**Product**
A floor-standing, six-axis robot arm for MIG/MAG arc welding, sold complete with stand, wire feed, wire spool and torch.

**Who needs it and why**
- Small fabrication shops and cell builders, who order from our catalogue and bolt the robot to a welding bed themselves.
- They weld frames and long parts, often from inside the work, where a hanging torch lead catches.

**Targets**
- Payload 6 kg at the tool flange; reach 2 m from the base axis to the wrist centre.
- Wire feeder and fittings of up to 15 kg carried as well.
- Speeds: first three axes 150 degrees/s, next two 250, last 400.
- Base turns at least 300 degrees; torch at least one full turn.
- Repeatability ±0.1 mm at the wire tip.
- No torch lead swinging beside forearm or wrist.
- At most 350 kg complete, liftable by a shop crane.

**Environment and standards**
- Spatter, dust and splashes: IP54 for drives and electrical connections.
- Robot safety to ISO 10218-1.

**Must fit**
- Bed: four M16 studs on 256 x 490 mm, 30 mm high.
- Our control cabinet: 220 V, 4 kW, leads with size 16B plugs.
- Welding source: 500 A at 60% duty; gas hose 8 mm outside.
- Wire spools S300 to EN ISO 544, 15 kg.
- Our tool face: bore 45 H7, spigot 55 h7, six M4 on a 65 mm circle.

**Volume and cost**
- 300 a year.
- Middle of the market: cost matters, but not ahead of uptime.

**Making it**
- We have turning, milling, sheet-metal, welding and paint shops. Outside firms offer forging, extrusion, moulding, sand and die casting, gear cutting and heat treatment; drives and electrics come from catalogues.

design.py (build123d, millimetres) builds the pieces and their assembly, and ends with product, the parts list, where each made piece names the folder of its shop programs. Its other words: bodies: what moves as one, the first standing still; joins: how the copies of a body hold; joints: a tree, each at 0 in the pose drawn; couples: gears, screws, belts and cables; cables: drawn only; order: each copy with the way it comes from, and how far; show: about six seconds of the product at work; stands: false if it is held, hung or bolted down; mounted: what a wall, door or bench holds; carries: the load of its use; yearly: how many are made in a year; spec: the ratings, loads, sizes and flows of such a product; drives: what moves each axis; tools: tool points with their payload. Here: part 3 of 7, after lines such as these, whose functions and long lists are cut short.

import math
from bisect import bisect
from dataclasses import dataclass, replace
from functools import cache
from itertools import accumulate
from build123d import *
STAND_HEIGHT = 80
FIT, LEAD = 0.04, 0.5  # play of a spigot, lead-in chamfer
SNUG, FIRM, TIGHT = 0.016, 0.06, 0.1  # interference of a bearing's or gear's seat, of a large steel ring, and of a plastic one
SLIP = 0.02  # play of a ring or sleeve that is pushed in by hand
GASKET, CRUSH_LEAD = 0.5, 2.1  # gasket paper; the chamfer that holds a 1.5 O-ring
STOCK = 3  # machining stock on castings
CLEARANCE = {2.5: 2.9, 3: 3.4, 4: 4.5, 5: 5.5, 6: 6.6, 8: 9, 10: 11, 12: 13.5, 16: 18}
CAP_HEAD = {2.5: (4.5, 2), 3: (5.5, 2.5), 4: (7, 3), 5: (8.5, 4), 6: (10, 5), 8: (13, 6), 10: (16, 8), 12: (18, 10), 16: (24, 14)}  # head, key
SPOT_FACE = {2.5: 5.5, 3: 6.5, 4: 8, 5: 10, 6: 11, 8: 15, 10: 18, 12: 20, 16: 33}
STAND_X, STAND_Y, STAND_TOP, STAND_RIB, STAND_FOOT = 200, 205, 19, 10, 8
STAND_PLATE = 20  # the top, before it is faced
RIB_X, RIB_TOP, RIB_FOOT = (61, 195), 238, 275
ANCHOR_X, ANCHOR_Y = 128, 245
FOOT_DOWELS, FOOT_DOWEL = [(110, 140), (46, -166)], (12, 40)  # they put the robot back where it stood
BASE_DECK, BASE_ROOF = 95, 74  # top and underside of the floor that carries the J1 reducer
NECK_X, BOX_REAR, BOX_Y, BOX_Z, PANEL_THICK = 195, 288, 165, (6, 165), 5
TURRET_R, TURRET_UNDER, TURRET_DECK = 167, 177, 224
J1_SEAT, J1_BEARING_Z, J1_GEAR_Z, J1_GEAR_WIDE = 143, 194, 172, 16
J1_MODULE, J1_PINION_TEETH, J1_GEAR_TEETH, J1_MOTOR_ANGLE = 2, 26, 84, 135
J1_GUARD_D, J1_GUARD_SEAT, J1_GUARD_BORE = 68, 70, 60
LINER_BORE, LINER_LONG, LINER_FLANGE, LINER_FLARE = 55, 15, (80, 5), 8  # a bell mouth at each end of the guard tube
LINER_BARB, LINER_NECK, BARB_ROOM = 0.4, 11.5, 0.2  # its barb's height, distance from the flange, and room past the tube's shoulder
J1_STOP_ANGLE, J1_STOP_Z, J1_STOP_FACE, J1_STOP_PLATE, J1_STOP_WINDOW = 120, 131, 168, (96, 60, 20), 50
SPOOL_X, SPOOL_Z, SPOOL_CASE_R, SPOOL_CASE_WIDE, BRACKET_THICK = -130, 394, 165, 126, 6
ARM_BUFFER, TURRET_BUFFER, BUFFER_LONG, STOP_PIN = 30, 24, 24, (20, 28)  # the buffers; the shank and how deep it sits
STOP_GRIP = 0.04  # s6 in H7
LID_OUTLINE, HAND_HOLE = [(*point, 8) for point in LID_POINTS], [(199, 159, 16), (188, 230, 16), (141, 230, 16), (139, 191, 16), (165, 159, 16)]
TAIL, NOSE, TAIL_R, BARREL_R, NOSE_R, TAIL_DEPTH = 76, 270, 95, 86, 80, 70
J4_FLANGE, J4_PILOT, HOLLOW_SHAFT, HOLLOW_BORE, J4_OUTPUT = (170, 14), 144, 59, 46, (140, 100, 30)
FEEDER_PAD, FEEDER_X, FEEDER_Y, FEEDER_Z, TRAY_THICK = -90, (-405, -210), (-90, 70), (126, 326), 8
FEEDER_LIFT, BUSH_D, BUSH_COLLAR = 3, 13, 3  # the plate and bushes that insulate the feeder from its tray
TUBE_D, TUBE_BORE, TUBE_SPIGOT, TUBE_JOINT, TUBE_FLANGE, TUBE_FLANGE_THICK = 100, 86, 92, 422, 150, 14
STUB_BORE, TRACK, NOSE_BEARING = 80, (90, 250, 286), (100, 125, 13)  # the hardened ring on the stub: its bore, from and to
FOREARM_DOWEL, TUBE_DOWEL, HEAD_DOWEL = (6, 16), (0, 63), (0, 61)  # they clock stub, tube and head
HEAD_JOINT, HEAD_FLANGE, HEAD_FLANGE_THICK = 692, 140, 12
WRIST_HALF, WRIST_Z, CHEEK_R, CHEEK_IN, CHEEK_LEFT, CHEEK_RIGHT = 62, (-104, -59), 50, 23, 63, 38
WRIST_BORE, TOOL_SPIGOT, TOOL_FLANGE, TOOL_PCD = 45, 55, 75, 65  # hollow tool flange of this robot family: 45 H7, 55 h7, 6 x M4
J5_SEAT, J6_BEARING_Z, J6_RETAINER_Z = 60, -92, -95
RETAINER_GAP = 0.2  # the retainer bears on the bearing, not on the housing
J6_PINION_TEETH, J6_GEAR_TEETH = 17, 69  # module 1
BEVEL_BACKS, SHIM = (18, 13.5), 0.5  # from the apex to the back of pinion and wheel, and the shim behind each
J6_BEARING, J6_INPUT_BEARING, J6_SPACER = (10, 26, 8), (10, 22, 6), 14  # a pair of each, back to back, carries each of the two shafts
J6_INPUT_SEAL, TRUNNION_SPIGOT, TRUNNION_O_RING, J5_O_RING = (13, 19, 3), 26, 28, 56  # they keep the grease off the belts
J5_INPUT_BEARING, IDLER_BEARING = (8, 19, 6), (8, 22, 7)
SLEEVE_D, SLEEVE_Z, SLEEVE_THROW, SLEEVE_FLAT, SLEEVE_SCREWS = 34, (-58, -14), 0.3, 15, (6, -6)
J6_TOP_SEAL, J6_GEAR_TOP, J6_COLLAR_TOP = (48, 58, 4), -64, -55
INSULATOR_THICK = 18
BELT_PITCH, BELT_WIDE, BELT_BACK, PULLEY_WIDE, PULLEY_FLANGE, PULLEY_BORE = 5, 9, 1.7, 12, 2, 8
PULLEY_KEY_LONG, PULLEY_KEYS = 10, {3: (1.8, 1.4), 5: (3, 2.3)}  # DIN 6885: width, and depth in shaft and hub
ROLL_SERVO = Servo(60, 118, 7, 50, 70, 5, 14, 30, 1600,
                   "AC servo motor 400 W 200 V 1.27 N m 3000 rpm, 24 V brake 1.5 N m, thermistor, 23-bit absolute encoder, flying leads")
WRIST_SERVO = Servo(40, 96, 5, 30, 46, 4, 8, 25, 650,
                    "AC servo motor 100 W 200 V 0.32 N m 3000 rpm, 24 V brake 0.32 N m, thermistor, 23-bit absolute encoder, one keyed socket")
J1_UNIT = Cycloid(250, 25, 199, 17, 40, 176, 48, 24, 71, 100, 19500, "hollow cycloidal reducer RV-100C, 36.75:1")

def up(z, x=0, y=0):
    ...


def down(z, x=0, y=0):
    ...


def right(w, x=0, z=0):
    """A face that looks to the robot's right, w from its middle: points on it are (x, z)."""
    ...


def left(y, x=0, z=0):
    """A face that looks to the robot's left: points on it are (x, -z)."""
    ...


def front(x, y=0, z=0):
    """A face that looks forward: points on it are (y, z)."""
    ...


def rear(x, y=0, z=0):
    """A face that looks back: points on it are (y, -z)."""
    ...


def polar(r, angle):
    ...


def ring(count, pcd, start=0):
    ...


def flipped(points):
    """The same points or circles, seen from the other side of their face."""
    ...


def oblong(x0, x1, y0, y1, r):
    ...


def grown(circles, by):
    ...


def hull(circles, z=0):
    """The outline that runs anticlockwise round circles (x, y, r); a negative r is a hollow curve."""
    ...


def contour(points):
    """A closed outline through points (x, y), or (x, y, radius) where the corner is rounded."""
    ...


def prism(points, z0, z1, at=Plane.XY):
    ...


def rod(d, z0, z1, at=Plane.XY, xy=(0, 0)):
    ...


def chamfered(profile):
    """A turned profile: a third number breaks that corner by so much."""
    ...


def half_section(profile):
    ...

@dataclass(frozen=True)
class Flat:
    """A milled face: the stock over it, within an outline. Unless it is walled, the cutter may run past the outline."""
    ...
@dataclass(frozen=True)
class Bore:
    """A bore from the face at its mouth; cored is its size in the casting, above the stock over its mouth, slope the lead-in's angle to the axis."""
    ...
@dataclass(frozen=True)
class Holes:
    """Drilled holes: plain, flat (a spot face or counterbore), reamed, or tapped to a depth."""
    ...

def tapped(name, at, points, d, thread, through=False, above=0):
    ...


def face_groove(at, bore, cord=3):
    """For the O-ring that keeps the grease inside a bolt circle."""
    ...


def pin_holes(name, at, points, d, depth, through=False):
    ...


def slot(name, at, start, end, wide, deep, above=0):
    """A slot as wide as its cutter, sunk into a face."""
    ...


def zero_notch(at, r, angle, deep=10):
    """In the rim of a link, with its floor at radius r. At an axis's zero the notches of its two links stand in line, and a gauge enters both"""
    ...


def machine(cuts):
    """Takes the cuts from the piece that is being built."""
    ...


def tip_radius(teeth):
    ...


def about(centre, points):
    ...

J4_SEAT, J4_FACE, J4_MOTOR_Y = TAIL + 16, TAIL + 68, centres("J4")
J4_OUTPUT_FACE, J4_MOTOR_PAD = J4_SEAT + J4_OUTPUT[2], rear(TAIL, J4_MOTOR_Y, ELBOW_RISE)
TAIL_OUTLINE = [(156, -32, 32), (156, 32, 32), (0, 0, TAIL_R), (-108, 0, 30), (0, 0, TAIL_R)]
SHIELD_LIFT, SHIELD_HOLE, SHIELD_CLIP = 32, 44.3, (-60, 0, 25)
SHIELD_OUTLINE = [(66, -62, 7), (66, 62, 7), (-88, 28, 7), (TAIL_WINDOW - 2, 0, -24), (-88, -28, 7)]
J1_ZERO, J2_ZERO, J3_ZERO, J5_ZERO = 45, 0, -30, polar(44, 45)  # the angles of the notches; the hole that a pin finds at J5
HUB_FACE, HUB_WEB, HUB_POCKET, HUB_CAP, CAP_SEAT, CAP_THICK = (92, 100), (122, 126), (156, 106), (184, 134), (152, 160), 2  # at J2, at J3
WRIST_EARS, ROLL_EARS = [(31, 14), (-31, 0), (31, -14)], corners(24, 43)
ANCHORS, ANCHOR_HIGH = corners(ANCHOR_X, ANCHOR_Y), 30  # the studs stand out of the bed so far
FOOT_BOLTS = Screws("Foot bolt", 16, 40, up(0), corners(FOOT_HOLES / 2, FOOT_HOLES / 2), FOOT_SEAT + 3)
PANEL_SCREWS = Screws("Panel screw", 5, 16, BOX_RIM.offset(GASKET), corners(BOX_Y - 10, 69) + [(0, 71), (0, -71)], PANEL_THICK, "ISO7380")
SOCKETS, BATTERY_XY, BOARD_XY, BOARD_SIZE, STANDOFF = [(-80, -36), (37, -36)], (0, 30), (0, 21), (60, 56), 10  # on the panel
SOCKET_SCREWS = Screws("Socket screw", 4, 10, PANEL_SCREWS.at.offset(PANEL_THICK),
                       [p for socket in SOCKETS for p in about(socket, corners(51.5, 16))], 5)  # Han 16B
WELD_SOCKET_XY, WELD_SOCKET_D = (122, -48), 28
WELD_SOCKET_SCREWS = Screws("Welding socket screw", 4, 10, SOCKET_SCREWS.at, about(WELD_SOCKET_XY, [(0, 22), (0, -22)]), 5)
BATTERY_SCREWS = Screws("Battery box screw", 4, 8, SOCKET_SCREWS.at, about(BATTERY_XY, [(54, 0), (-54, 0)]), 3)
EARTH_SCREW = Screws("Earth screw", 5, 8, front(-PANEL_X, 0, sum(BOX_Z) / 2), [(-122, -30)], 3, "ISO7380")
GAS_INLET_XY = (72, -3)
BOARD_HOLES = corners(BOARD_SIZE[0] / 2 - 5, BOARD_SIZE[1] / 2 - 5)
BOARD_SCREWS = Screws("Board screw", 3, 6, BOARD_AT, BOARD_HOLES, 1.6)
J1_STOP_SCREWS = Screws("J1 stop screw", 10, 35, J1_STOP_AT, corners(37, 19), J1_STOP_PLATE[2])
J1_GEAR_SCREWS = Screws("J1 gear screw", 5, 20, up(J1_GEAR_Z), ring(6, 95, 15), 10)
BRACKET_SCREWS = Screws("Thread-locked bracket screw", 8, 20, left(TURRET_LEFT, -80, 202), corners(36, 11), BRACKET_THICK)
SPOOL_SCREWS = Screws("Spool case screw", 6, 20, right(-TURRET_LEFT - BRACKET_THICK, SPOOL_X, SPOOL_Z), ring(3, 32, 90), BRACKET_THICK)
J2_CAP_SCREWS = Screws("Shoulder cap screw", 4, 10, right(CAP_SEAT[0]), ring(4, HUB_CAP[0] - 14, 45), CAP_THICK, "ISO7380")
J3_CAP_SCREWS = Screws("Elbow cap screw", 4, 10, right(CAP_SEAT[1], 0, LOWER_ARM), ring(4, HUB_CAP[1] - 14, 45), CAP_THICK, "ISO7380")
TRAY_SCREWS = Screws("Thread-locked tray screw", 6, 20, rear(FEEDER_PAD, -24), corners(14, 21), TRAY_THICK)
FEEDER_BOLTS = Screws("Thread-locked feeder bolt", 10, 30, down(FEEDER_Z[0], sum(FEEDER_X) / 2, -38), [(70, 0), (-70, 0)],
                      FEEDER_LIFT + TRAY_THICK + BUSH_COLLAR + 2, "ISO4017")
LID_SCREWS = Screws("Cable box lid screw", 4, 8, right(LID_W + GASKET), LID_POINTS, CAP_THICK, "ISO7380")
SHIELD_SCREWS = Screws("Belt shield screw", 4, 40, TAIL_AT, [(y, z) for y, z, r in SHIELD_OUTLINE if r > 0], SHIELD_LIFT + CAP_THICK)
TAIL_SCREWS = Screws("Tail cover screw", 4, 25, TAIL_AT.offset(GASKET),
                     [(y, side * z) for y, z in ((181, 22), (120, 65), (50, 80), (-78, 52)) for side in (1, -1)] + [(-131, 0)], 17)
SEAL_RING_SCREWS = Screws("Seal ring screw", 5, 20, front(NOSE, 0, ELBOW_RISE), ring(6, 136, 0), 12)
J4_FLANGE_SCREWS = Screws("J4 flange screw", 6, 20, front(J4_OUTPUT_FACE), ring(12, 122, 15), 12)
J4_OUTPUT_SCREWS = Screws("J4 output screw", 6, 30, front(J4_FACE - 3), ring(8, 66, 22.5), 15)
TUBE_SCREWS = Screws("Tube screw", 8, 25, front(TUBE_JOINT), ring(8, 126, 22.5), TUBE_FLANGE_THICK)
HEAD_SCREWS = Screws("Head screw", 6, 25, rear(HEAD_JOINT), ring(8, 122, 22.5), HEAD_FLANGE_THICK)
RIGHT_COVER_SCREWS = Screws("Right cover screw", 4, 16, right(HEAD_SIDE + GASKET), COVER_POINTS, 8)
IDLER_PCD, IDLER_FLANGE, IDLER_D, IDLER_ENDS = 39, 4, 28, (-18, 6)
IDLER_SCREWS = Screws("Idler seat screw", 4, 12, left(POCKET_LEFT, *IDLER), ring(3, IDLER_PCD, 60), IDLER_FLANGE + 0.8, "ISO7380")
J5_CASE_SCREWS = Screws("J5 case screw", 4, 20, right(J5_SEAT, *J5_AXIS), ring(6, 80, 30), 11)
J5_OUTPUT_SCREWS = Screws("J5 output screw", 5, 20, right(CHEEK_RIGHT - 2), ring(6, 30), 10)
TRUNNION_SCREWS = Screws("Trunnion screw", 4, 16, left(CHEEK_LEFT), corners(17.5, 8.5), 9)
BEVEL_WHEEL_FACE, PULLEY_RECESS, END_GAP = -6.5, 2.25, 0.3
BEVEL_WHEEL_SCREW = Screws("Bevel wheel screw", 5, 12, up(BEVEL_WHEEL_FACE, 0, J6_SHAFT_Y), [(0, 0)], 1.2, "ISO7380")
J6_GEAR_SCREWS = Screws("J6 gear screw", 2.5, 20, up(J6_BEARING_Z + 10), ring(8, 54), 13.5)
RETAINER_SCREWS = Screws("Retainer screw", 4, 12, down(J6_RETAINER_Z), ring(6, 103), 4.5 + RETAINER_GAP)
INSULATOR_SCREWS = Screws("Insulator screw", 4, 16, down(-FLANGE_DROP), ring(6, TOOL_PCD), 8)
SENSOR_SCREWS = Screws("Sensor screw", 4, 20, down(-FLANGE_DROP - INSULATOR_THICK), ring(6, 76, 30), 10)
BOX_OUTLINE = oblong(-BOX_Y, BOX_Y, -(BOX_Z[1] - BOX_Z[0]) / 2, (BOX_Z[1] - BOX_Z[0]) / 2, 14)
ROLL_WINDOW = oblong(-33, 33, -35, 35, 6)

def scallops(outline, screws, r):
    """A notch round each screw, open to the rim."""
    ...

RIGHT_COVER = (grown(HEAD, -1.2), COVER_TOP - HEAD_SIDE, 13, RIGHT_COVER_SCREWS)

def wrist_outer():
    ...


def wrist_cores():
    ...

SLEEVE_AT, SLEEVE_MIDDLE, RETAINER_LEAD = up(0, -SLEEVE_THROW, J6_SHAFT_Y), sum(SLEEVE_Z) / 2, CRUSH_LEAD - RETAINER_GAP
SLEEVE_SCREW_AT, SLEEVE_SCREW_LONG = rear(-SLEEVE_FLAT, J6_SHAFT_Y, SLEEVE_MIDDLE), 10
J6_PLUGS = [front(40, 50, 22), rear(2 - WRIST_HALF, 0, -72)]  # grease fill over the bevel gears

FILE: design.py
WRIST_CUTS = [
    Flat("underside", down(WRIST_Z[0]), oblong(-68, 68, -68, 68, 10), STOCK + 2),
    Bore("retainer room", down(WRIST_Z[0]), 116, J6_RETAINER_Z - WRIST_Z[0], 78, fit=False),
    Bore("J6 bearing seat", down(J6_RETAINER_Z), 90, 16, 66, lead=RETAINER_LEAD),
    Bore("ring gear room", down(J6_BEARING_Z + 13), 78, J6_GEAR_TOP - J6_BEARING_Z - 13, 38, fit=False),
    Bore("top seal seat", down(J6_GEAR_TOP), *J6_TOP_SEAL[1:], 38),
    Bore("cable way", down(J6_GEAR_TOP + J6_TOP_SEAL[2]), J6_TOP_SEAL[0] + 0.6, 6, 38, fit=False),
    zero_notch(down(WRIST_Z[0]), 52, 90, 5),
    RETAINER_SCREWS.threads(),
    Bore("sleeve seat", SLEEVE_AT.offset(CHEEK_R - 8), SLEEVE_D, CHEEK_R - 8 - SLEEVE_Z[0], above=9),
    Holes("pinion room", SLEEVE_AT.offset(SLEEVE_Z[0]), [(0, 0)], 22, SLEEVE_Z[0] - J6_BEARING_Z - 12, flat=True),
    Holes("set screw way", SLEEVE_SCREW_AT.offset(16), [(y, 0) for y in SLEEVE_SCREWS], 5.5, 0, above=22, point=118),
    tapped("sleeve set screw", SLEEVE_SCREW_AT.offset(16), [(y, 0) for y in SLEEVE_SCREWS], 5, 16, through=True),
    Holes("grease fill", J6_PLUGS[0], [(0, 0)], SPOT_FACE[5], 0, flat=True, above=7),  # the drill starts on this spot face
    Holes("grease fill", J6_PLUGS[0], [(0, 0)], 6, 28, thread=10),
    Holes("grease drain", J6_PLUGS[1], [(0, 0)], 6, 22, thread=10, above=5, point=118),
    Flat("right cheek", right(CHEEK_RIGHT), oblong(-66, 66, -57.5, 60, 10), walled=True),
    Bore("J5 output seat", right(CHEEK_RIGHT), 42, 2),
    J5_OUTPUT_SCREWS.threads(through=CHEEK_RIGHT - CHEEK_IN - 1),
    Flat("left cheek", left(CHEEK_LEFT), oblong(-60, 60, -56, 84, 10)),
    Bore("trunnion seat", left(CHEEK_LEFT), TRUNNION_SPIGOT, 14),
    pin_holes("zero hole", left(CHEEK_LEFT), [J5_ZERO[::-1]], 6, 8),
    TRUNNION_SCREWS.threads(),
]


def make_wrist_body():
    """Two cheeks on the J5 axis over the housing of the hollow flange; the J6 shaft runs down the left cheek."""
    with BuildPart() as wrist:
        add(wrist_outer())
        add(wrist_cores(), mode=Mode.SUBTRACT)
        machine(WRIST_CUTS)
    return wrist.part


# ---------------------------------------------------------------- cut and bent pieces
def make_stand_top():
    with BuildPart() as top:
        with BuildSketch():
            RectangleRounded(2 * STAND_X, 2 * STAND_Y, 6)
        extrude(amount=STAND_TOP)
        machine(STAND_TOP_CUTS)
    return top.part


STAND_TOP_CUTS = [Flat("top face", up(STAND_TOP), oblong(-STAND_X, STAND_X, -STAND_Y, STAND_Y, 6), STAND_PLATE - STAND_TOP),
                  FOOT_BOLTS.threads(up(STAND_TOP), through=STAND_TOP),
                  pin_holes("dowel", up(STAND_TOP), FOOT_DOWELS, FOOT_DOWEL[0], STAND_TOP, through=True)]


def make_stand_rib():
    high = STAND_HEIGHT - STAND_TOP - STAND_FOOT
    with BuildPart() as rib:
        with BuildSketch():
            Polygon((-RIB_FOOT, 0), (RIB_FOOT, 0), (RIB_FOOT, 6), (RIB_TOP, high), (-RIB_TOP, high), (-RIB_FOOT, 6), align=None)
        extrude(amount=STAND_RIB)
    return rib.part


def make_stand_foot():
    with BuildPart() as foot:
        with BuildSketch():
            RectangleRounded(RIB_X[1] - RIB_X[0] + STAND_RIB + 8, 2 * RIB_FOOT + 4, 4)
            with Locations((0, ANCHOR_Y), (0, -ANCHOR_Y)):
                SlotCenterToCenter(20, CLEARANCE[16], mode=Mode.SUBTRACT)
        extrude(amount=STAND_FOOT)
    return foot.part


# The panel closes the back of the connector box
BATTERY_LEADS = (BATTERY_XY[0] + 38, BATTERY_XY[1] + 10)
PANEL_CUTS = [*[screws.threads(up(PANEL_THICK), PANEL_THICK) for screws in (SOCKET_SCREWS, WELD_SOCKET_SCREWS, BATTERY_SCREWS)],
              tapped("Earth screw", up(PANEL_THICK), flipped(EARTH_SCREW.points), 5, PANEL_THICK, through=True),
              Holes("standoff", up(PANEL_THICK), about(BOARD_XY, BOARD_HOLES), 4.2, PANEL_THICK, through=True)]


def make_panel():
    with BuildPart() as panel:
        with BuildSketch():
            add(Face(hull(BOX_OUTLINE)))
            with Locations(*PANEL_SCREWS.points):
                Circle(CLEARANCE[5] / 2, mode=Mode.SUBTRACT)
            with Locations(*SOCKETS):
                RectangleRounded(86, 35, 2, mode=Mode.SUBTRACT)  # cut-out of a Han 16B housing
            with Locations(WELD_SOCKET_XY):
                Circle(WELD_SOCKET_D / 2 + 0.5, mode=Mode.SUBTRACT)
            with Locations(BATTERY_LEADS):
                Circle(4, mode=Mode.SUBTRACT)
            with Locations(GAS_INLET_XY):
                Circle(6.25, mode=Mode.SUBTRACT)
        extrude(amount=PANEL_THICK)
        machine(PANEL_CUTS)
    return panel.part


def gasket(outline, screws):
    """A strip under a cover's rim, with an eye round each screw"""
    edge = Face(hull(grown(outline, -0.5)))
    with BuildPart() as strip:
        with BuildSketch():
            add(edge)
            add(Face(hull(grown(outline, -5.5))), mode=Mode.SUBTRACT)
            add([Face(hull(eye)) for eye in scallops(outline, screws, screws.d + 3)])
            add(edge, mode=Mode.INTERSECT)
            with Locations(*screws.points):
                Circle(CLEARANCE[screws.d] / 2, mode=Mode.SUBTRACT)
        extrude(amount=GASKET, dir=(0, 0, 1))
    return strip.part


def make_panel_gasket():
    return gasket(BOX_OUTLINE, PANEL_SCREWS)


def make_tail_gasket():
    return gasket(TAIL_OUTLINE, TAIL_SCREWS)


def make_side_gasket():
    return gasket(RIGHT_COVER[0], RIGHT_COVER_SCREWS)


def make_lid_gasket():
    return gasket(LID_OUTLINE, LID_SCREWS)


def cover_sheet(outline, screws, holes=()):
    """A flat cover; holes: (x, y, diameter) besides those of its screws."""
    with BuildPart() as sheet:
        with BuildSketch():
            add(Face(hull(outline)))
            for x, y, d in [*holes, *[(*point, CLEARANCE[screws.d]) for point in screws.points]]:
                with Locations((x, y)):
                    Circle(d / 2, mode=Mode.SUBTRACT)
        extrude(amount=CAP_THICK, dir=(0, 0, 1))
    return sheet.part


def make_shoulder_cap():
    return cover_sheet([(0, 0, HUB_CAP[0] / 2)], J2_CAP_SCREWS)


def make_elbow_cap():
    return cover_sheet([(0, 0, HUB_CAP[1] / 2)], J3_CAP_SCREWS)


def make_cable_box_lid():
    return cover_sheet(LID_OUTLINE, LID_SCREWS)


def make_belt_shield():
    return cover_sheet(SHIELD_OUTLINE, SHIELD_SCREWS, [(0, 0, SHIELD_HOLE), (*SHIELD_CLIP[:2], 6)])


FEEDER_PLATE = (200, 100)
FEEDER_PLATE_CUTS = [Holes("bush", up(FEEDER_LIFT), FEEDER_BOLTS.points, BUSH_D, FEEDER_LIFT, through=True)]


def make_feeder_plate():
    """Keeps the welding current out of the tray."""
    with BuildPart() as plate:
        with BuildSketch():
            Rectangle(*FEEDER_PLATE)
        extrude(amount=FEEDER_LIFT)
        machine(FEEDER_PLATE_CUTS)
    return plate.part


def flange(thick, radius, at, start, end, reach):
    """A flange bent up 90 degrees. at: the edge of the web, x outward and z along the bend."""
    outer = radius + thick
    return prism([(0, 0), (outer, 0, outer - 0.001), (outer, reach), (radius, reach), (radius, thick, radius - 0.001), (0, thick)], start, end, at)


# The tray carries the wire feeder behind the elbow
TRAY_WEB_W, TRAY_TOP, TRAY_FRONT = -20, (-410, -140, 108), (-34, 34, 70)  # the web's outer face; from, to and reach of each flange
TRAY_BEND = 12
TRAY_EDGE_X, TRAY_EDGE_Z = FEEDER_PAD - TRAY_BEND - TRAY_THICK, FEEDER_Z[0] - FEEDER_LIFT - TRAY_BEND - TRAY_THICK
TRAY_WEB = [(TRAY_EDGE_X, TRAY_FRONT[0]), (TRAY_EDGE_X, TRAY_FRONT[1] + 6), (TRAY_TOP[1] + 6, TRAY_EDGE_Z), (TRAY_TOP[0], TRAY_EDGE_Z),
            (TRAY_TOP[0], 84, 10), (-150, TRAY_FRONT[0], 20)]
TRAY_FLANGES = [(front(0, TRAY_EDGE_Z), *TRAY_TOP), (right(0, TRAY_EDGE_X), *TRAY_FRONT)]
TRAY_SLOTS = [(FEEDER_BOLTS.at.origin.X + x, -FEEDER_BOLTS.at.origin.Y - TRAY_WEB_W) for x, _ in FEEDER_BOLTS.points]
TRAY_CUTS = [Holes(TRAY_SCREWS.name, front(FEEDER_PAD), [(z, -TRAY_SCREWS.at.origin.Y - y - TRAY_WEB_W) for y, z in TRAY_SCREWS.points], CLEARANCE[6],
                   TRAY_THICK, through=True)]


def make_feeder_tray():
    with BuildPart() as tray:
        extrude(contour(TRAY_WEB), TRAY_THICK, dir=(0, 0, 1))
        add([flange(TRAY_THICK, TRAY_BEND, *bent) for bent in TRAY_FLANGES])
        with BuildSketch(right(FEEDER_LIFT - FEEDER_Z[0])):
            with Locations(*TRAY_SLOTS):
                SlotCenterToCenter(24, BUSH_D)
        extrude(amount=TRAY_THICK, mode=Mode.SUBTRACT)
        machine(TRAY_CUTS)
    return tray.part


BRACKET_TAB, BRACKET_EDGE, BRACKET_EYE = (-12, 42, 72), 212, 46  # the cable tab: from, to and reach
BRACKET_WEB = flipped([(-140, 179, 8), (-26, 179, 8), (-26, BRACKET_EDGE, 4), (BRACKET_TAB[1], BRACKET_EDGE), (BRACKET_TAB[1], 240, 10),
                       (SPOOL_X + 25, SPOOL_Z + 40, 25),
                       (SPOOL_X - 36, SPOOL_Z + 40, 25), (SPOOL_X - 36, 240, 40)])
BRACKET_FLANGE = (front(0, -BRACKET_EDGE), *BRACKET_TAB)
BRACKET_HOLES = [(about((-80, -202), BRACKET_SCREWS.points), 8), (about((SPOOL_X, -SPOOL_Z), flipped(SPOOL_SCREWS.points)), 6)]


def make_spool_bracket():
    with BuildPart() as bracket:
        with BuildSketch():
            add(contour(BRACKET_WEB))
            for points, screw in BRACKET_HOLES:
                with Locations(*points):
                    Circle(CLEARANCE[screw] / 2, mode=Mode.SUBTRACT)
        extrude(amount=BRACKET_THICK, dir=(0, 0, 1))
        add(flange(BRACKET_THICK, BRACKET_THICK, *BRACKET_FLANGE))
        add(rod(24, -20, 0, right(BRACKET_EDGE), (sum(BRACKET_TAB[:2]) / 2, BRACKET_EYE)), mode=Mode.SUBTRACT)
    return bracket.part


# Motor plates
PLATE_THICK = 5
WRIST_PLATE = [(33, -14, 7.5), (33, 14, 7.5), (16, 17, 6), (-16, 17, 6), (-33, 0, 7.5), (-16, -17, 6), (16, -17, 6)]
ROLL_PLATE = oblong(-40, 40, -49, 49, 8)  # it closes the motor's window wherever its slots set it


def motor_plate_cuts(servo):
    return [Bore("motor seat", up(PLATE_THICK), servo.pilot, PLATE_THICK + 0.5, servo.pilot - 3),
            tapped("motor screw", up(PLATE_THICK), ring(4, servo.pcd, 45), servo.screw, PLATE_THICK, through=True)]


def motor_plate(outline, ears, servo):
    """The slots let the plate shift to tension the belt."""
    with BuildPart() as plate:
        with BuildSketch():
            add(Face(hull(outline)))
            with Locations(*ears):
                SlotCenterToCenter(3, CLEARANCE[4], mode=Mode.SUBTRACT)
        extrude(amount=PLATE_THICK)
        machine(motor_plate_cuts(servo))
    return plate.part


def make_wrist_motor_plate():
    return motor_plate(WRIST_PLATE, WRIST_EARS, WRIST_SERVO)


def make_roll_motor_plate():
    return motor_plate(ROLL_PLATE, ROLL_EARS, ROLL_SERVO)


def make_roll_plate_gasket():
    with BuildPart() as frame:
        with BuildSketch():
            add(Face(hull(ROLL_PLATE)))
            add(Face(hull(ROLL_WINDOW)), mode=Mode.SUBTRACT)
            with Locations(*ROLL_EARS):
                Circle(CLEARANCE[4] / 2, mode=Mode.SUBTRACT)
        extrude(amount=GASKET, dir=(0, 0, 1))
    return frame.part


J1_STOP_CUTS = [*J1_STOP_SCREWS.passes(up(0)), pin_holes("stop pin", up(J1_STOP_PLATE[2]), [(0, 0)], STOP_PIN[0], J1_STOP_PLATE[2], through=True)]


def make_j1_stop_plate():
    wide, high, thick = J1_STOP_PLATE
    with BuildPart() as plate:
        with BuildSketch():
            RectangleRounded(wide, high, 8)
        extrude(amount=thick)
        machine(J1_STOP_CUTS)
    return plate.part


def make_battery_board():
    with BuildPart() as board:
        with BuildSketch():
            Rectangle(*BOARD_SIZE)
            with Locations(*BOARD_HOLES):
                Circle(1.6, mode=Mode.SUBTRACT)
        extrude(amount=BOARD_SCREWS.grip)
    return board.part


# ---------------------------------------------------------------- turned pieces: profiles of (radius, height, chamfer)
def spigot(d, play=FIT):
    return (d - play) / 2


def turned(profile, cuts=()):
    with BuildPart() as piece:
        revolve(half_section(profile), Axis.Z)
        machine(cuts)
    return piece.part


SEAT_608, SEAT_698, SEAT_7000, SEAT_71900 = ((size[1] - SNUG) / 2 for size in (IDLER_BEARING, J5_INPUT_BEARING, J6_BEARING, J6_INPUT_BEARING))
# Guard tubes keep the cables off the gears of J1 and J4
GUARD_LONG, GUARD_IN = TURRET_DECK - LINER_FLANGE[1] - 1 - BASE_ROOF - 2, J1_GUARD_BORE / 2
GUARD_SHOULDER = LINER_NECK - BARB_ROOM - 3
J1_GUARD = [(GUARD_IN, -3, LEAD), (39, -3, LEAD), (39, 0), ((J1_GUARD_SEAT + FIRM) / 2, 0), ((J1_GUARD_SEAT + FIRM) / 2, 18), (J1_GUARD_D / 2, 21),
            (J1_GUARD_D / 2, GUARD_LONG - 3), (J1_GUARD_D / 2 - 1, GUARD_LONG), (GUARD_IN + 1, GUARD_LONG, LEAD),
            (GUARD_IN + 1, GUARD_SHOULDER), (GUARD_IN, GUARD_SHOULDER)]
# The lower liner snaps behind the tube's shoulder; the upper one is pressed into the deck, and turns with the harness inside the tube's mouth
LINER_SEAT, LINER_RIM = (J1_GUARD_BORE + TIGHT) / 2, (LINER_FLANGE[0] + TIGHT) / 2

J1_LINER = [*chamfered([(LINER_BORE / 2, 0), (LINER_BORE / 2, -LINER_LONG, 1), (GUARD_IN - 0.3, -LINER_LONG),
                        (GUARD_IN + LINER_BARB, -LINER_NECK - 1), (GUARD_IN + LINER_BARB, -LINER_NECK), (LINER_SEAT, -LINER_NECK), (LINER_SEAT, 0),
                        (LINER_RIM, 0, LEAD), (LINER_RIM, LINER_FLANGE[1])])[1:], (LINER_BORE / 2, LINER_FLANGE[1], LINER_FLARE)]
STOP_SHANK, STOP_REACH = (STOP_PIN[0] + STOP_GRIP) / 2, J1_STOP_FACE + J1_STOP_PLATE[2] - J1_UNIT.outside / 2 - 3
J1_STOP_PIN = [(0, -STOP_REACH), (STOP_SHANK - 0.1, -STOP_REACH, 1), (STOP_SHANK - 0.1, -J1_STOP_PLATE[2] - 1), (STOP_SHANK, -J1_STOP_PLATE[2]),
               (STOP_SHANK, 0), (12, 0), (12, 4, 1), (0, 4)]
# That of J4 snaps into the belt shield and stands still with the cables; its far end lies in the stub's bore
GUARD_R, GUARD_BARB, GUARD_BORE = (SHIELD_HOLE + TIGHT) / 2, SHIELD_HOLE / 2 + 0.35, 41
GUARD_ROOT = TAIL - SHIELD_LIFT
GUARD_END = J4_FACE + 16 - GUARD_ROOT
J4_GUARD = [(GUARD_BORE / 2, -5, 0.8), (GUARD_R - 0.3, -5), (GUARD_BARB, -CAP_THICK - 1), (GUARD_BARB, -CAP_THICK), (GUARD_R, -CAP_THICK), (GUARD_R, 0),
            (26, 0), (26, 2, 0.3), (GUARD_R, 2), (GUARD_R, GUARD_END, 0.3), (GUARD_BORE / 2, GUARD_END, 0.8)]
# Goes onto the J4 reducer before that is put in from behind, and takes the stub's screws
OUTPUT_HUB = J4_FACE - J4_OUTPUT_FACE
OUTPUT_FLANGE = [(HOLLOW_BORE / 2, -2.5, LEAD), (spigot(J4_OUTPUT[1]), -2.5, LEAD), (spigot(J4_OUTPUT[1]), 0), (J4_OUTPUT[0] / 2, 0, LEAD),
                 (J4_OUTPUT[0] / 2, J4_FLANGE_SCREWS.grip, LEAD), (52, J4_FLANGE_SCREWS.grip), (52, OUTPUT_HUB, LEAD), (43, OUTPUT_HUB, LEAD),
                 (43, OUTPUT_HUB - 3), (HOLLOW_BORE / 2, OUTPUT_HUB - 3, LEAD)]
OUTPUT_FLANGE_CUTS = [*J4_FLANGE_SCREWS.passes(up(0)), J4_OUTPUT_SCREWS.threads(up(OUTPUT_HUB - 3), through=OUTPUT_HUB - 0.5)]
# The stub is screwed to the output flange from inside; a hardened ring on it runs in the nose bearing and the seal
STUB_LONG, TUBE_LONG = TUBE_JOINT - J4_FACE, HEAD_JOINT - TUBE_JOINT
TRACK_SEAT, TRACK_Z = (TRACK[0] + FIRM) / 2, [x - J4_FACE for x in TRACK[1:]]
STUB_RELIEF = 0.4  # only the spigot's face, under the screws, bears on the flange
STUB = [(22.5, -3, LEAD), (spigot(86), -3, LEAD), (spigot(86), STUB_RELIEF), (TRACK[0] / 2 - 0.2, STUB_RELIEF, LEAD), (TRACK[0] / 2 - 0.2, TRACK_Z[0] - 2),
        (TRACK_SEAT, TRACK_Z[0]), (TRACK_SEAT, TRACK_Z[1]), (TUBE_D / 2, TRACK_Z[1]), (TUBE_D / 2, STUB_LONG - TUBE_FLANGE_THICK),
        (TUBE_FLANGE / 2, STUB_LONG - TUBE_FLANGE_THICK, LEAD), (TUBE_FLANGE / 2, STUB_LONG, LEAD), (TUBE_SPIGOT / 2, STUB_LONG, LEAD),
        (TUBE_SPIGOT / 2, STUB_LONG - 5), (TUBE_BORE / 2, STUB_LONG - 5), (TUBE_BORE / 2, TRACK_Z[1] + 24), (STUB_BORE / 2, TRACK_Z[1] + 8),
        (STUB_BORE / 2, 12), (22.5, 12)]
STUB_CUTS = [Holes(J4_OUTPUT_SCREWS.name, down(-3), J4_OUTPUT_SCREWS.points, CLEARANCE[6], 15, through=True),
             TUBE_SCREWS.threads(up(STUB_LONG), TUBE_FLANGE_THICK),
             pin_holes("dowel", up(STUB_LONG), [TUBE_DOWEL], FOREARM_DOWEL[0], FOREARM_DOWEL[1] / 2 + 1),
             Holes("zero mark", left(TUBE_D / 2, 0, TRACK_Z[1] + 6), [(0, 0)], 4, 1, point=118)]
TUBE = [(42, -4), (spigot(TUBE_SPIGOT), -4, LEAD), (spigot(TUBE_SPIGOT), 0), (TUBE_FLANGE / 2, 0, LEAD), (TUBE_FLANGE / 2, TUBE_FLANGE_THICK, LEAD),
        (TUBE_D / 2, TUBE_FLANGE_THICK),
        (TUBE_D / 2, TUBE_LONG - HEAD_FLANGE_THICK), (HEAD_FLANGE / 2, TUBE_LONG - HEAD_FLANGE_THICK, LEAD), (HEAD_FLANGE / 2, TUBE_LONG, LEAD),
        (spigot(TUBE_SPIGOT), TUBE_LONG), (spigot(TUBE_SPIGOT), TUBE_LONG + 4, LEAD), (42, TUBE_LONG + 4)]
TUBE_CUTS = [Holes(TUBE_SCREWS.name, down(0), TUBE_SCREWS.points, CLEARANCE[8], TUBE_FLANGE_THICK, through=True),
             Holes(HEAD_SCREWS.name, up(TUBE_LONG), HEAD_SCREWS.points, CLEARANCE[6], HEAD_FLANGE_THICK, through=True),
             Holes("dowel", down(0), flipped([TUBE_DOWEL]), FOREARM_DOWEL[0] + 0.1, FOREARM_DOWEL[1] / 2 + 1),
             Holes("dowel", up(TUBE_LONG), [HEAD_DOWEL], FOREARM_DOWEL[0] + 0.1, FOREARM_DOWEL[1] / 2 + 1)]
# The ring at the nose keeps the bearing in and carries the lip seal of J4
RING_SPIGOT = spigot(NOSE_BEARING[1], 2 * FIT)
SEAL_RING = [(59, -4, LEAD), (RING_SPIGOT, -4, LEAD), (RING_SPIGOT, 0), (76, 0, LEAD), (76, 12, 1.5), (51, 12, LEAD), (51, 4), (59, 4)]
SEAL_RING_CUTS = [*SEAL_RING_SCREWS.passes(up(0)), Holes("zero mark", up(12), [(0, 55)], 4, 1)]
# Carries the J5 input shaft in two sealed bearings, and clamps and closes the reducer
J5_COVER = [(SEAT_698, 0, 0.3), (spigot(91), 0, LEAD), (spigot(91), 5, LEAD), (14, 5), (14, 13.2, 1), (8, 13.2), (8, 12), (SEAT_698, 12)]
J5_COVER_CUTS = [*replace(J5_CASE_SCREWS, grip=5).passes(up(0)), face_groove(down(0), J5_O_RING, 2)]
# Carries the shaft between the two J6 belts
IDLER_BEARINGS = (IDLER_ENDS[0], IDLER_ENDS[1] - IDLER_BEARING[2])
IDLER_SEAT = [(SEAT_608, IDLER_ENDS[0], 0.3), (IDLER_D / 2, IDLER_ENDS[0], LEAD), (IDLER_D / 2, 0), (25, 0, LEAD), (25, IDLER_FLANGE, LEAD),
              (IDLER_D / 2, IDLER_FLANGE), (IDLER_D / 2, IDLER_ENDS[1], LEAD), (SEAT_608, IDLER_ENDS[1], 0.3), (SEAT_608, IDLER_BEARINGS[1]),
              (9.5, IDLER_BEARINGS[1]), (9.5, IDLER_ENDS[0] + IDLER_BEARING[2]), (SEAT_608, IDLER_ENDS[0] + IDLER_BEARING[2])]
IDLER_SEAT_CUTS = [Holes(IDLER_SCREWS.name, up(IDLER_FLANGE), IDLER_SCREWS.points, 5.8, IDLER_FLANGE, through=True)]  # wide holes, to tension the second belt
# Left journal of the wrist; the bevel pinion's shank runs in it, on two bearings either side of a shoulder that holds the lip seal
TRUNNION_LONG, TRUNNION_SHOULDER = 16, 5.5
TRUNNION_BEARINGS = (TRUNNION_LONG - 2 * J6_INPUT_BEARING[2] - TRUNNION_SHOULDER, TRUNNION_LONG - J6_INPUT_BEARING[2])
INPUT_SEAL_BACK, INPUT_TRACK_Z = TRUNNION_BEARINGS[1] - 1, TRUNNION_BEARINGS[1] - TRUNNION_SHOULDER
TRUNNION = [(SEAT_71900, -2.5, 0.3), (spigot(TRUNNION_SPIGOT), -2.5, LEAD), (spigot(TRUNNION_SPIGOT), 0), (25 + SNUG / 2, 0, LEAD), (25 + SNUG / 2, 11),
            (27, 11), (27, TRUNNION_LONG, LEAD), (SEAT_71900, TRUNNION_LONG, 0.3), (SEAT_71900, TRUNNION_BEARINGS[1]), (8.5, TRUNNION_BEARINGS[1]),
            (8.5, INPUT_SEAL_BACK), (J6_INPUT_SEAL[1] / 2, INPUT_SEAL_BACK), (J6_INPUT_SEAL[1] / 2, INPUT_TRACK_Z, 0.3), (SEAT_71900, INPUT_TRACK_Z)]
TRUNNION_CUTS = [*TRUNNION_SCREWS.passes(up(0), sunk=TRUNNION_LONG - TRUNNION_SCREWS.grip), face_groove(down(0), TRUNNION_O_RING, 2)]
# The eccentric sleeve is drawn about its outside; its set screws bear on the flat
SLEEVE_LONG = SLEEVE_Z[1] - SLEEVE_Z[0]
SLEEVE = [(12, 0, 1.8), (spigot(SLEEVE_D, SLIP), 0, LEAD), (spigot(SLEEVE_D, SLIP), SLEEVE_LONG, LEAD), (12, SLEEVE_LONG, 1.8)]
SLEEVE_CUTS = [Bore("bearing seat", up(SLEEVE_LONG, SLEEVE_THROW), 2 * SEAT_7000, SLEEVE_LONG, 24, above=1),
               Flat("flat for the set screws", rear(SLEEVE_THROW - SLEEVE_FLAT, 0, SLEEVE_LONG / 2), oblong(-16, 16, -4.5, 4.5, 4), 2.5, walled=True)]
# Clamps the outer ring of the J6 bearing and carries its lip seal
RETAINER = [(43.5, -9, LEAD), (57.5, -9, LEAD), (57.5, 0, LEAD), (spigot(90), 0), (spigot(90), 3 + RETAINER_GAP, LEAD), (41, 3 + RETAINER_GAP, 0.3),
            (41, -3), (43.5, -3)]
RETAINER_CUTS = RETAINER_SCREWS.passes(down(RETAINER_GAP), sunk=4.5)
# The tool flange
TOOL_PIN, SENSOR_PIN = [polar(TOOL_PCD / 2, 15)], [polar(38, 225)]
HOLLOW_FLANGE = [(WRIST_BORE / 2, -3, LEAD), (spigot(TOOL_SPIGOT, 0.03), -3, LEAD), (spigot(TOOL_SPIGOT, 0.03), 0), (TOOL_FLANGE / 2 - 0.7, 0),
                 (TOOL_FLANGE / 2, 2), (TOOL_FLANGE / 2, 17, LEAD),
                 (34, 17), (34, 18), (30, 18), (30, 28, LEAD), (WRIST_BORE / 2, 28, LEAD)]
HOLLOW_FLANGE_CUTS = [INSULATOR_SCREWS.threads(down(0)), pin_holes("tool pin", down(0), TOOL_PIN, 6, 8), J6_GEAR_SCREWS.threads(up(28)),
                      zero_notch(down(0), 34, 90, 4)]
# Keeps the welding current out of the arm: 4 or more of laminate lie between the steel of the two sides
INSULATOR = [(25, -INSULATOR_THICK, LEAD), (44, -INSULATOR_THICK, LEAD), (44, 0, LEAD), (TOOL_SPIGOT / 2, 0, LEAD), (TOOL_SPIGOT / 2, -3.5),
             (WRIST_BORE / 2, -3.5, LEAD), (WRIST_BORE / 2, 2.5 - INSULATOR_THICK), (25, 2.5 - INSULATOR_THICK)]
INSULATOR_CUTS = [*INSULATOR_SCREWS.passes(down(0), sunk=INSULATOR_THICK - INSULATOR_SCREWS.grip), SENSOR_SCREWS.threads(down(-INSULATOR_THICK)),
                  Holes("tool pin", up(0), flipped(TOOL_PIN), 6.1, 6), pin_holes("sensor pin", down(-INSULATOR_THICK), SENSOR_PIN, 4, 7)]


def key_width(shaft):
    return 5 if shaft == ROLL_SERVO.shaft else 3


def keyseat(shaft, z0, z1):
    """For a pulley's key, on the +x side of a shaft."""
    wide = key_width(shaft)
    return slot("keyseat", front(shaft / 2), (0, z0 + wide / 2), (0, z1 - wide / 2), wide, PULLEY_KEYS[wide][0])


# The shaft between the two J6 belts
JOURNAL, IDLER_KEYS, IDLER_SPAN = (PULLEY_BORE - 0.01) / 2, (8.25, 24.25), IDLER_ENDS[1] - IDLER_ENDS[0]
CLIP_GROOVE = (3, -IDLER_SPAN - 0.75, -IDLER_SPAN)
IDLER_SHAFT = [(0, -IDLER_SPAN - 3), (JOURNAL, -IDLER_SPAN - 3, 0.4), (JOURNAL, CLIP_GROOVE[1]), CLIP_GROOVE[:2], CLIP_GROOVE[::2],
               (JOURNAL, CLIP_GROOVE[2]), (JOURNAL, 0), (5.5, 0), (5.5, 2.2), (JOURNAL, 2.2), (JOURNAL, 31, 0.4), (0, 31)]
IDLER_SHAFT_CUTS = [keyseat(PULLEY_BORE, z - PULLEY_KEY_LONG / 2, z + PULLEY_KEY_LONG / 2) for z in IDLER_KEYS]


def make_j1_guard_tube():
    return turned(J1_GUARD)


def make_j1_liner():
    with BuildPart() as liner:
        revolve(Plane.XZ * contour(J1_LINER), Axis.Z)
    return liner.part


def make_j1_stop_pin():
    return turned(J1_STOP_PIN)


def make_j4_guard_tube():
    return turned(J4_GUARD)


def make_j4_output_flange():
    return turned(OUTPUT_FLANGE, OUTPUT_FLANGE_CUTS)


def make_eccentric_sleeve():
    return turned(SLEEVE, SLEEVE_CUTS)


def make_forearm_stub():
    return turned(STUB, STUB_CUTS)


def make_forearm_tube():
    return turned(TUBE, TUBE_CUTS)


def make_seal_ring():
    return turned(SEAL_RING, SEAL_RING_CUTS)


def make_j5_input_cover():
    return turned(J5_COVER, J5_COVER_CUTS)


def make_idler_seat():
    return turned(IDLER_SEAT, IDLER_SEAT_CUTS)


def make_trunnion():
    return turned(TRUNNION, TRUNNION_CUTS)


def make_bearing_retainer():
    return turned(RETAINER, RETAINER_CUTS)


def make_hollow_flange():
    return turned(HOLLOW_FLANGE, HOLLOW_FLANGE_CUTS)


def make_insulating_flange():
    return turned(INSULATOR, INSULATOR_CUTS)


def make_idler_shaft():
    return turned(IDLER_SHAFT, IDLER_SHAFT_CUTS)


# ---------------------------------------------------------------- gears
BACKLASH = 0.12  # of each J1 gear; the reducer divides it by 37
# The shop grinds no teeth, so the spur gears of J6 are hobbed on their ground seats and then nitrided
# Shims and the eccentric sleeve set the two meshes; they are drawn as set, with about 5 minutes of arc left at the flange
J6_BACKLASH, BEVEL_BACKLASH, RING_PLAY = 0.02, 0.01, 0.004  # of each gear; of the ring gear's spigot in its bearing


def flank(module, teeth, tip, backlash, shift=0):
    """One involute flank of 20 degrees, as (radius, angle from the tooth's middle)."""
    pitch = module * teeth / 2
    base, root = pitch * math.cos(math.radians(20)), pitch - (1.25 - shift) * module
    involute = lambda r: math.tan(a := math.acos(min(base / r, 1))) - a
    half = ((math.pi / 2 + 2 * shift * math.tan(math.radians(20))) * module - backlash) / (2 * pitch) + involute(pitch)
    start = max(base, root)
    radii = [root] * (root < base) + [start + (pitch + tip - start) * (k / 4) ** 1.4 for k in range(5)]
    return [(r, math.degrees(half - involute(r))) for r in radii]


def tooth_gaps(module, teeth, backlash, z0, z1):
    """The gaps of a spur gear that has a tooth on +x."""
    side = [(r, 180 / teeth - angle) for r, angle in flank(module, teeth, 1.2 * module, backlash)]
    a, b = ([Vector(*polar(r, way * angle), z0) for r, angle in side] for way in (1, -1))
    foot = len(side) - 5
    edges = [Edge.make_spline(a[foot:]), Edge.make_line(a[-1], b[-1]), Edge.make_spline(b[foot:]), Edge.make_line(a[0], b[0])]
    edges += [Edge.make_line(points[0], points[1]) for points in (a, b) if foot]
    gap = Solid.extrude(Face(Wire(edges)), (0, 0, z1 - z0))
    return [gap.rotate(Axis.Z, 360 * (k + 0.5) / teeth) for k in range(teeth)]


@dataclass(frozen=True)
class Teeth:
    module: float
    count: int
    z0: float
    z1: float
    backlash: float = BACKLASH

    @property
    def tip(self):
        return self.module * (self.count + 2) / 2

    def gaps(self):
        return tooth_gaps(self.module, self.count, self.backlash, self.z0 - 0.01, self.z1 + 0.01)


KEY, KEY_LONG, KEY_SUNK = 6, 28, 3.5  # DIN 6885, for shafts of 17 to 22
J1_PINION_CUT, J1_GEAR_CUT = Teeth(J1_MODULE, J1_PINION_TEETH, 0, 20), Teeth(J1_MODULE, J1_GEAR_TEETH, 0, J1_GEAR_WIDE)
J6_PINION_CUT, J6_GEAR_CUT = Teeth(1, J6_PINION_TEETH, 0, 13, J6_BACKLASH), Teeth(1, J6_GEAR_TEETH, 2, 14, J6_BACKLASH)
J1_PINION = [(11, 0, LEAD), (J1_PINION_CUT.tip, 0, LEAD), (J1_PINION_CUT.tip, 20, LEAD), (21, 20), (21, 36, LEAD), (11, 36, LEAD)]
J1_KEYWAY, J1_SET_Z = 13.8, 28
J1_PINION_CUTS = [tapped("set screw", front(21, 0, J1_SET_Z), [(0, 0)], 6, 8, through=True)]
J1_GEAR = [(36, -2, LEAD), (spigot(80), -2, LEAD), (spigot(80), 0), (J1_GEAR_CUT.tip, 0, LEAD), (J1_GEAR_CUT.tip, J1_GEAR_WIDE, LEAD),
           (42, J1_GEAR_WIDE), (42, 22), (40 + SNUG / 2, 22), (40 + SNUG / 2, 32, LEAD), (36, 32, LEAD)]
J1_GEAR_CUTS = J1_GEAR_SCREWS.passes(up(0), sunk=6)
J6_PINION_Z, J6_JOURNAL, WHEEL_FLAT = -77, (J6_BEARING[0] - 0.004) / 2, 4  # the flat is measured from the axis
J6_PINION_LONG, J6_SHOULDER, WHEEL_SEAT = (z - J6_PINION_Z for z in (BEVEL_WHEEL_FACE - END_GAP, SLEEVE_Z[0], -BEVEL_BACKS[1]))
J6_PINION = [(0, 0), (J6_PINION_CUT.tip, 0, 0.3), (J6_PINION_CUT.tip, 13, 0.3), (6.5, 13), (6.5, J6_SHOULDER), (J6_JOURNAL, J6_SHOULDER),
             (J6_JOURNAL, J6_PINION_LONG, 0.4), (0, J6_PINION_LONG)]
J6_PINION_CUTS = [Flat("flat for the bevel gear", front(WHEEL_FLAT), oblong(-9, 9, WHEEL_SEAT - SHIM, WHEEL_SEAT + 16, 4), 1.2, walled=True),
                  BEVEL_WHEEL_SCREW.threads(up(J6_PINION_LONG))]
# The ring gear's neck is the track of the top seal, and keeps the torch cable off it; a tooth stands on +x, and is turned toward the pinion
J6_NECK = (J6_TOP_SEAL[0], 14, J6_COLLAR_TOP - J6_BEARING_Z - 13)
LIP_LEAD = (0.7, 2)  # the neck enters against the seal's lip: height and length of its lead-in
J6_GEAR = [(WRIST_BORE / 2, -2.5, 1), (spigot(60, RING_PLAY), -2.5, LEAD), (spigot(60, RING_PLAY), 0), (32.5, 0), (32.5, 2), (J6_GEAR_CUT.tip, 2, 0.3),
           (J6_GEAR_CUT.tip, 14, 0.3), (J6_NECK[0] / 2, 14), (J6_NECK[0] / 2, J6_NECK[2] - LIP_LEAD[1]),
           (J6_NECK[0] / 2 - LIP_LEAD[0], J6_NECK[2]), (WRIST_BORE / 2, J6_NECK[2], LEAD)]
J6_GEAR_CUTS = J6_GEAR_SCREWS.passes(up(-3).rotated((0, 0, -90)), sunk=3.5)


def geared(profile, teeth, cuts=()):
    with BuildPart() as gear:
        revolve(half_section(profile), Axis.Z)
        add(teeth.gaps(), mode=Mode.SUBTRACT)
        machine(cuts)
    return gear.part


def make_j1_pinion():
    with BuildPart() as pinion:
        add(geared(J1_PINION, J1_PINION_CUT, J1_PINION_CUTS))
        Box(J1_KEYWAY, KEY, 80, align=(Align.MIN, Align.CENTER, Align.CENTER), mode=Mode.SUBTRACT)
    return pinion.part


def make_j1_centre_gear():
    return geared(J1_GEAR, J1_GEAR_CUT, J1_GEAR_CUTS)


def make_j6_pinion_shaft():
    return geared(J6_PINION, J6_PINION_CUT, J6_PINION_CUTS)


def make_j6_ring_gear():
    return geared(J6_GEAR, J6_GEAR_CUT, J6_GEAR_CUTS)


# ---------------------------------------------------------------- pulleys, HTD 5M, each flanged on one side
GROOVE_R, GROOVE_DEEP, GROOVE_FLARE, GROOVE_TIP = 1.6, 2.2, 6, 0.45  # radius of its floor, depth, lean of each flank, radius at its mouth
SET_Z, SET_LONG = (PULLEY_WIDE + PULLEY_FLANGE) / 2, 4


@dataclass(frozen=True)
class Pulley:
    """It is driven by a key, and kept on its shaft by a set screw on the key, or by an end screw in a recess."""
    teeth: int
    bore: float = PULLEY_BORE
    holes: tuple = ()  # size and circle of three holes, for lightness or a driver
    hub: tuple = (0, 0)  # radius and length; it bears on the inner ring of a bearing
    recess: float = 0

    @property
    def tip(self):
        return tip_radius(self.teeth)

    @property
    def keyway(self):
        """Its width, and how far it reaches from the axis."""
        wide = key_width(self.bore)
        return wide, self.bore / 2 + PULLEY_KEYS[wide][1]

    @property
    def profile(self):
        r, (hub_r, hub_long) = self.bore / 2, self.hub
        hub = [(hub_r, PULLEY_WIDE), (hub_r, PULLEY_WIDE + hub_long)] if hub_long else []
        mouth = [(r, self.recess), (r + 2, self.recess), (r + 2, 0, 0.3)] if self.recess else [(r, 0, 0.3)]
        return [*mouth, (self.tip + 2.5, 0, 0.3), (self.tip + 2.5, PULLEY_FLANGE - 0.3), (self.tip + 0.5, PULLEY_FLANGE), (self.tip, PULLEY_FLANGE),
                (self.tip, PULLEY_WIDE, 0.3), *hub, (r, PULLEY_WIDE + hub_long, 0.3)]

    @property
    def cuts(self):
        web = [Holes("web", up(PULLEY_WIDE), ring(3, self.holes[1], 60), self.holes[0], PULLEY_WIDE, through=True)] if self.holes else []
        if self.recess:
            return web
        wall = self.tip - self.keyway[1]
        mouth = max(wall - 11, 0) * (wall > 13)
        side = front(self.tip, 0, SET_Z)
        return (web + [Holes("set screw way", side, [(0, 0)], 4.5, mouth, flat=True)] * bool(mouth)
                + [tapped("set screw", side.offset(-mouth), [(0, 0)], 4, self.tip - self.bore / 2 - mouth + 0.8, through=True)])

    def groove(self):
        """The centres of the floor and of one rounded tip of the groove on +x, and the way across that flank."""
        along, across = (Vector(polar(1, GROOVE_FLARE + turn)) for turn in (0, 90))
        floor = Vector(self.tip - GROOVE_DEEP + GROOVE_R, 0)
        foot, reach = floor + across * (GROOVE_R + GROOVE_TIP), self.tip + 0.03 - GROOVE_TIP
        return floor, foot + along * (math.sqrt(reach ** 2 - foot.dot(across) ** 2) - foot.dot(along)), across

    def part(self):
        floor, tip, across = self.groove()
        mouth = tip + tip.normalized() * GROOVE_TIP
        with BuildSketch() as groove:
            with BuildLine():
                bottom = TangentArc(floor - Vector(GROOVE_R, 0), floor + across * GROOVE_R, tangent=(0, 1))
                side = Line(bottom @ 1, tip - across * GROOVE_TIP)
                TangentArc(side @ 1, mouth, tangent=side % 1)
                Polyline(mouth, mouth * 1.05, (self.tip + 2, 0))
                mirror(about=Plane.XZ)
            make_face()
        with BuildPart() as pulley:
            revolve(half_section(self.profile), Axis.Z)
            with BuildSketch(up(PULLEY_FLANGE)):
                with PolarLocations(0, self.teeth):
                    add(groove.sketch)
            extrude(amount=PULLEY_WIDE, dir=(0, 0, 1), mode=Mode.SUBTRACT)
            Box(*self.keyway[::-1], 4 * PULLEY_WIDE, align=(Align.MIN, Align.CENTER, Align.CENTER), mode=Mode.SUBTRACT)
            machine(self.cuts)
        return pulley.part


PULLEYS = {"Pulley 16": Pulley(16), "Pulley 24": Pulley(24, hub=(5.3, 1.75)), "Pulley 36": Pulley(36, holes=(9.5, IDLER_PCD)),
           "Pulley 48": Pulley(48, J6_BEARING[0], (15, 47), (J6_INPUT_SEAL[0] / 2, 0.75), PULLEY_RECESS),
           "J4 motor pulley": Pulley(30, ROLL_SERVO.shaft), "J4 hollow pulley": Pulley(48, HOLLOW_SHAFT)}


def make_pulley_16():
    return PULLEYS["Pulley 16"].part()


def make_pulley_24():
    return PULLEYS["Pulley 24"].part()


def make_pulley_36():
    return PULLEYS["Pulley 36"].part()


def make_pulley_48():
    return PULLEYS["Pulley 48"].part()


def make_j4_motor_pulley():
    return PULLEYS["J4 motor pulley"].part()


def make_j4_hollow_pulley():
    return PULLEYS["J4 hollow pulley"].part()


# ---------------------------------------------------------------- standard parts
def hexagon(flats):
    return ring(6, flats / math.cos(math.radians(30)))


@cache
def make_screw(d, length, standard="ISO4762"):
    head, key = CAP_HEAD[d]
    shank = [(0, -length), (d / 2, -length, min(0.12 * d, 0.6)), (d / 2, 0)]
    with BuildPart() as screw:
        if standard == "ISO4017":
            revolve(half_section([*shank, (0, 0)]), Axis.Z)
            add(prism(hexagon(head), 0, 0.63 * d))
        else:
            crown, key = {"ISO4762": ([(head / 2, 0), (head / 2, d, d / 10), (0, d)], key), "ISO4026": ([(0, 0)], d / 2),
                          "ISO7380": ([(0.95 * d, 0), (0.95 * d, 0.08 * d), (0.86 * d, 0.22 * d), (0.39 * d, 0.55 * d), (0, 0.55 * d)],
                                      0.6 * d)}[standard]
            revolve(half_section([*shank, *crown]), Axis.Z)
            add(prism(hexagon(key), crown[-1][1] - (0.55 if standard == "ISO4762" else 0.36) * d, d + 1), mode=Mode.SUBTRACT)
    return screw.part


def make_nut(d, high):
    return prism(hexagon(CAP_HEAD[d][0]), 0, high) - rod(d, 0, high)


def make_stud():
    return turned([(0, -ANCHOR_HIGH), (8, -ANCHOR_HIGH, 0.6), (8, 0, 0.6), (0, 0)])


@cache
def make_ring(bore, outside, thick):
    """A washer, standoff or spacer."""
    return turned([(bore / 2, 0), (outside / 2, 0), (outside / 2, thick), (bore / 2, thick)])


@cache
def make_bearing(bore, outside, wide):
    """The inner and the outer ring; the outer ring carries the rolling elements."""
    split = bore / 2 + 0.16 * (outside - bore)
    track = lambda r: [(r, wide), (r, 0.7 * wide), (r - 0.3, wide / 2), (r, 0.3 * wide), (r, 0)]
    return turned([(bore / 2, 0, 0.3 * (bore > 10)), (bore / 2, wide, 0.3 * (bore > 10)),
                   *track(split)]), turned([(outside / 2, 0, 0.3), (outside / 2, wide, 0.3), *track(split + 0.04)])


def make_bearing_track():
    r, long = (TUBE_D - SLIP) / 2, TRACK[2] - TRACK[1]
    return turned([(TRACK[0] / 2, 0, LEAD), (r - 0.7, 0), (r, 2), (r, long, LEAD), (TRACK[0] / 2, long, 1)])


def make_lip_seal(bore, outside, wide):
    r, rim = bore / 2, outside / 2
    wall = min((rim - r) / 4, 1.5)
    lip = r + wall * 2 / 3
    return turned([(lip, 0), (rim, 0, min(wall / 2, LEAD)), (rim, wide), (rim - wall, wide), (rim - wall, wall), (lip + wall, wall),
                   (lip + wall, 0.8 * wide), (lip, 0.8 * wide), (r - 0.02, 0.6 * wide), (lip, 0.3 * wide)])
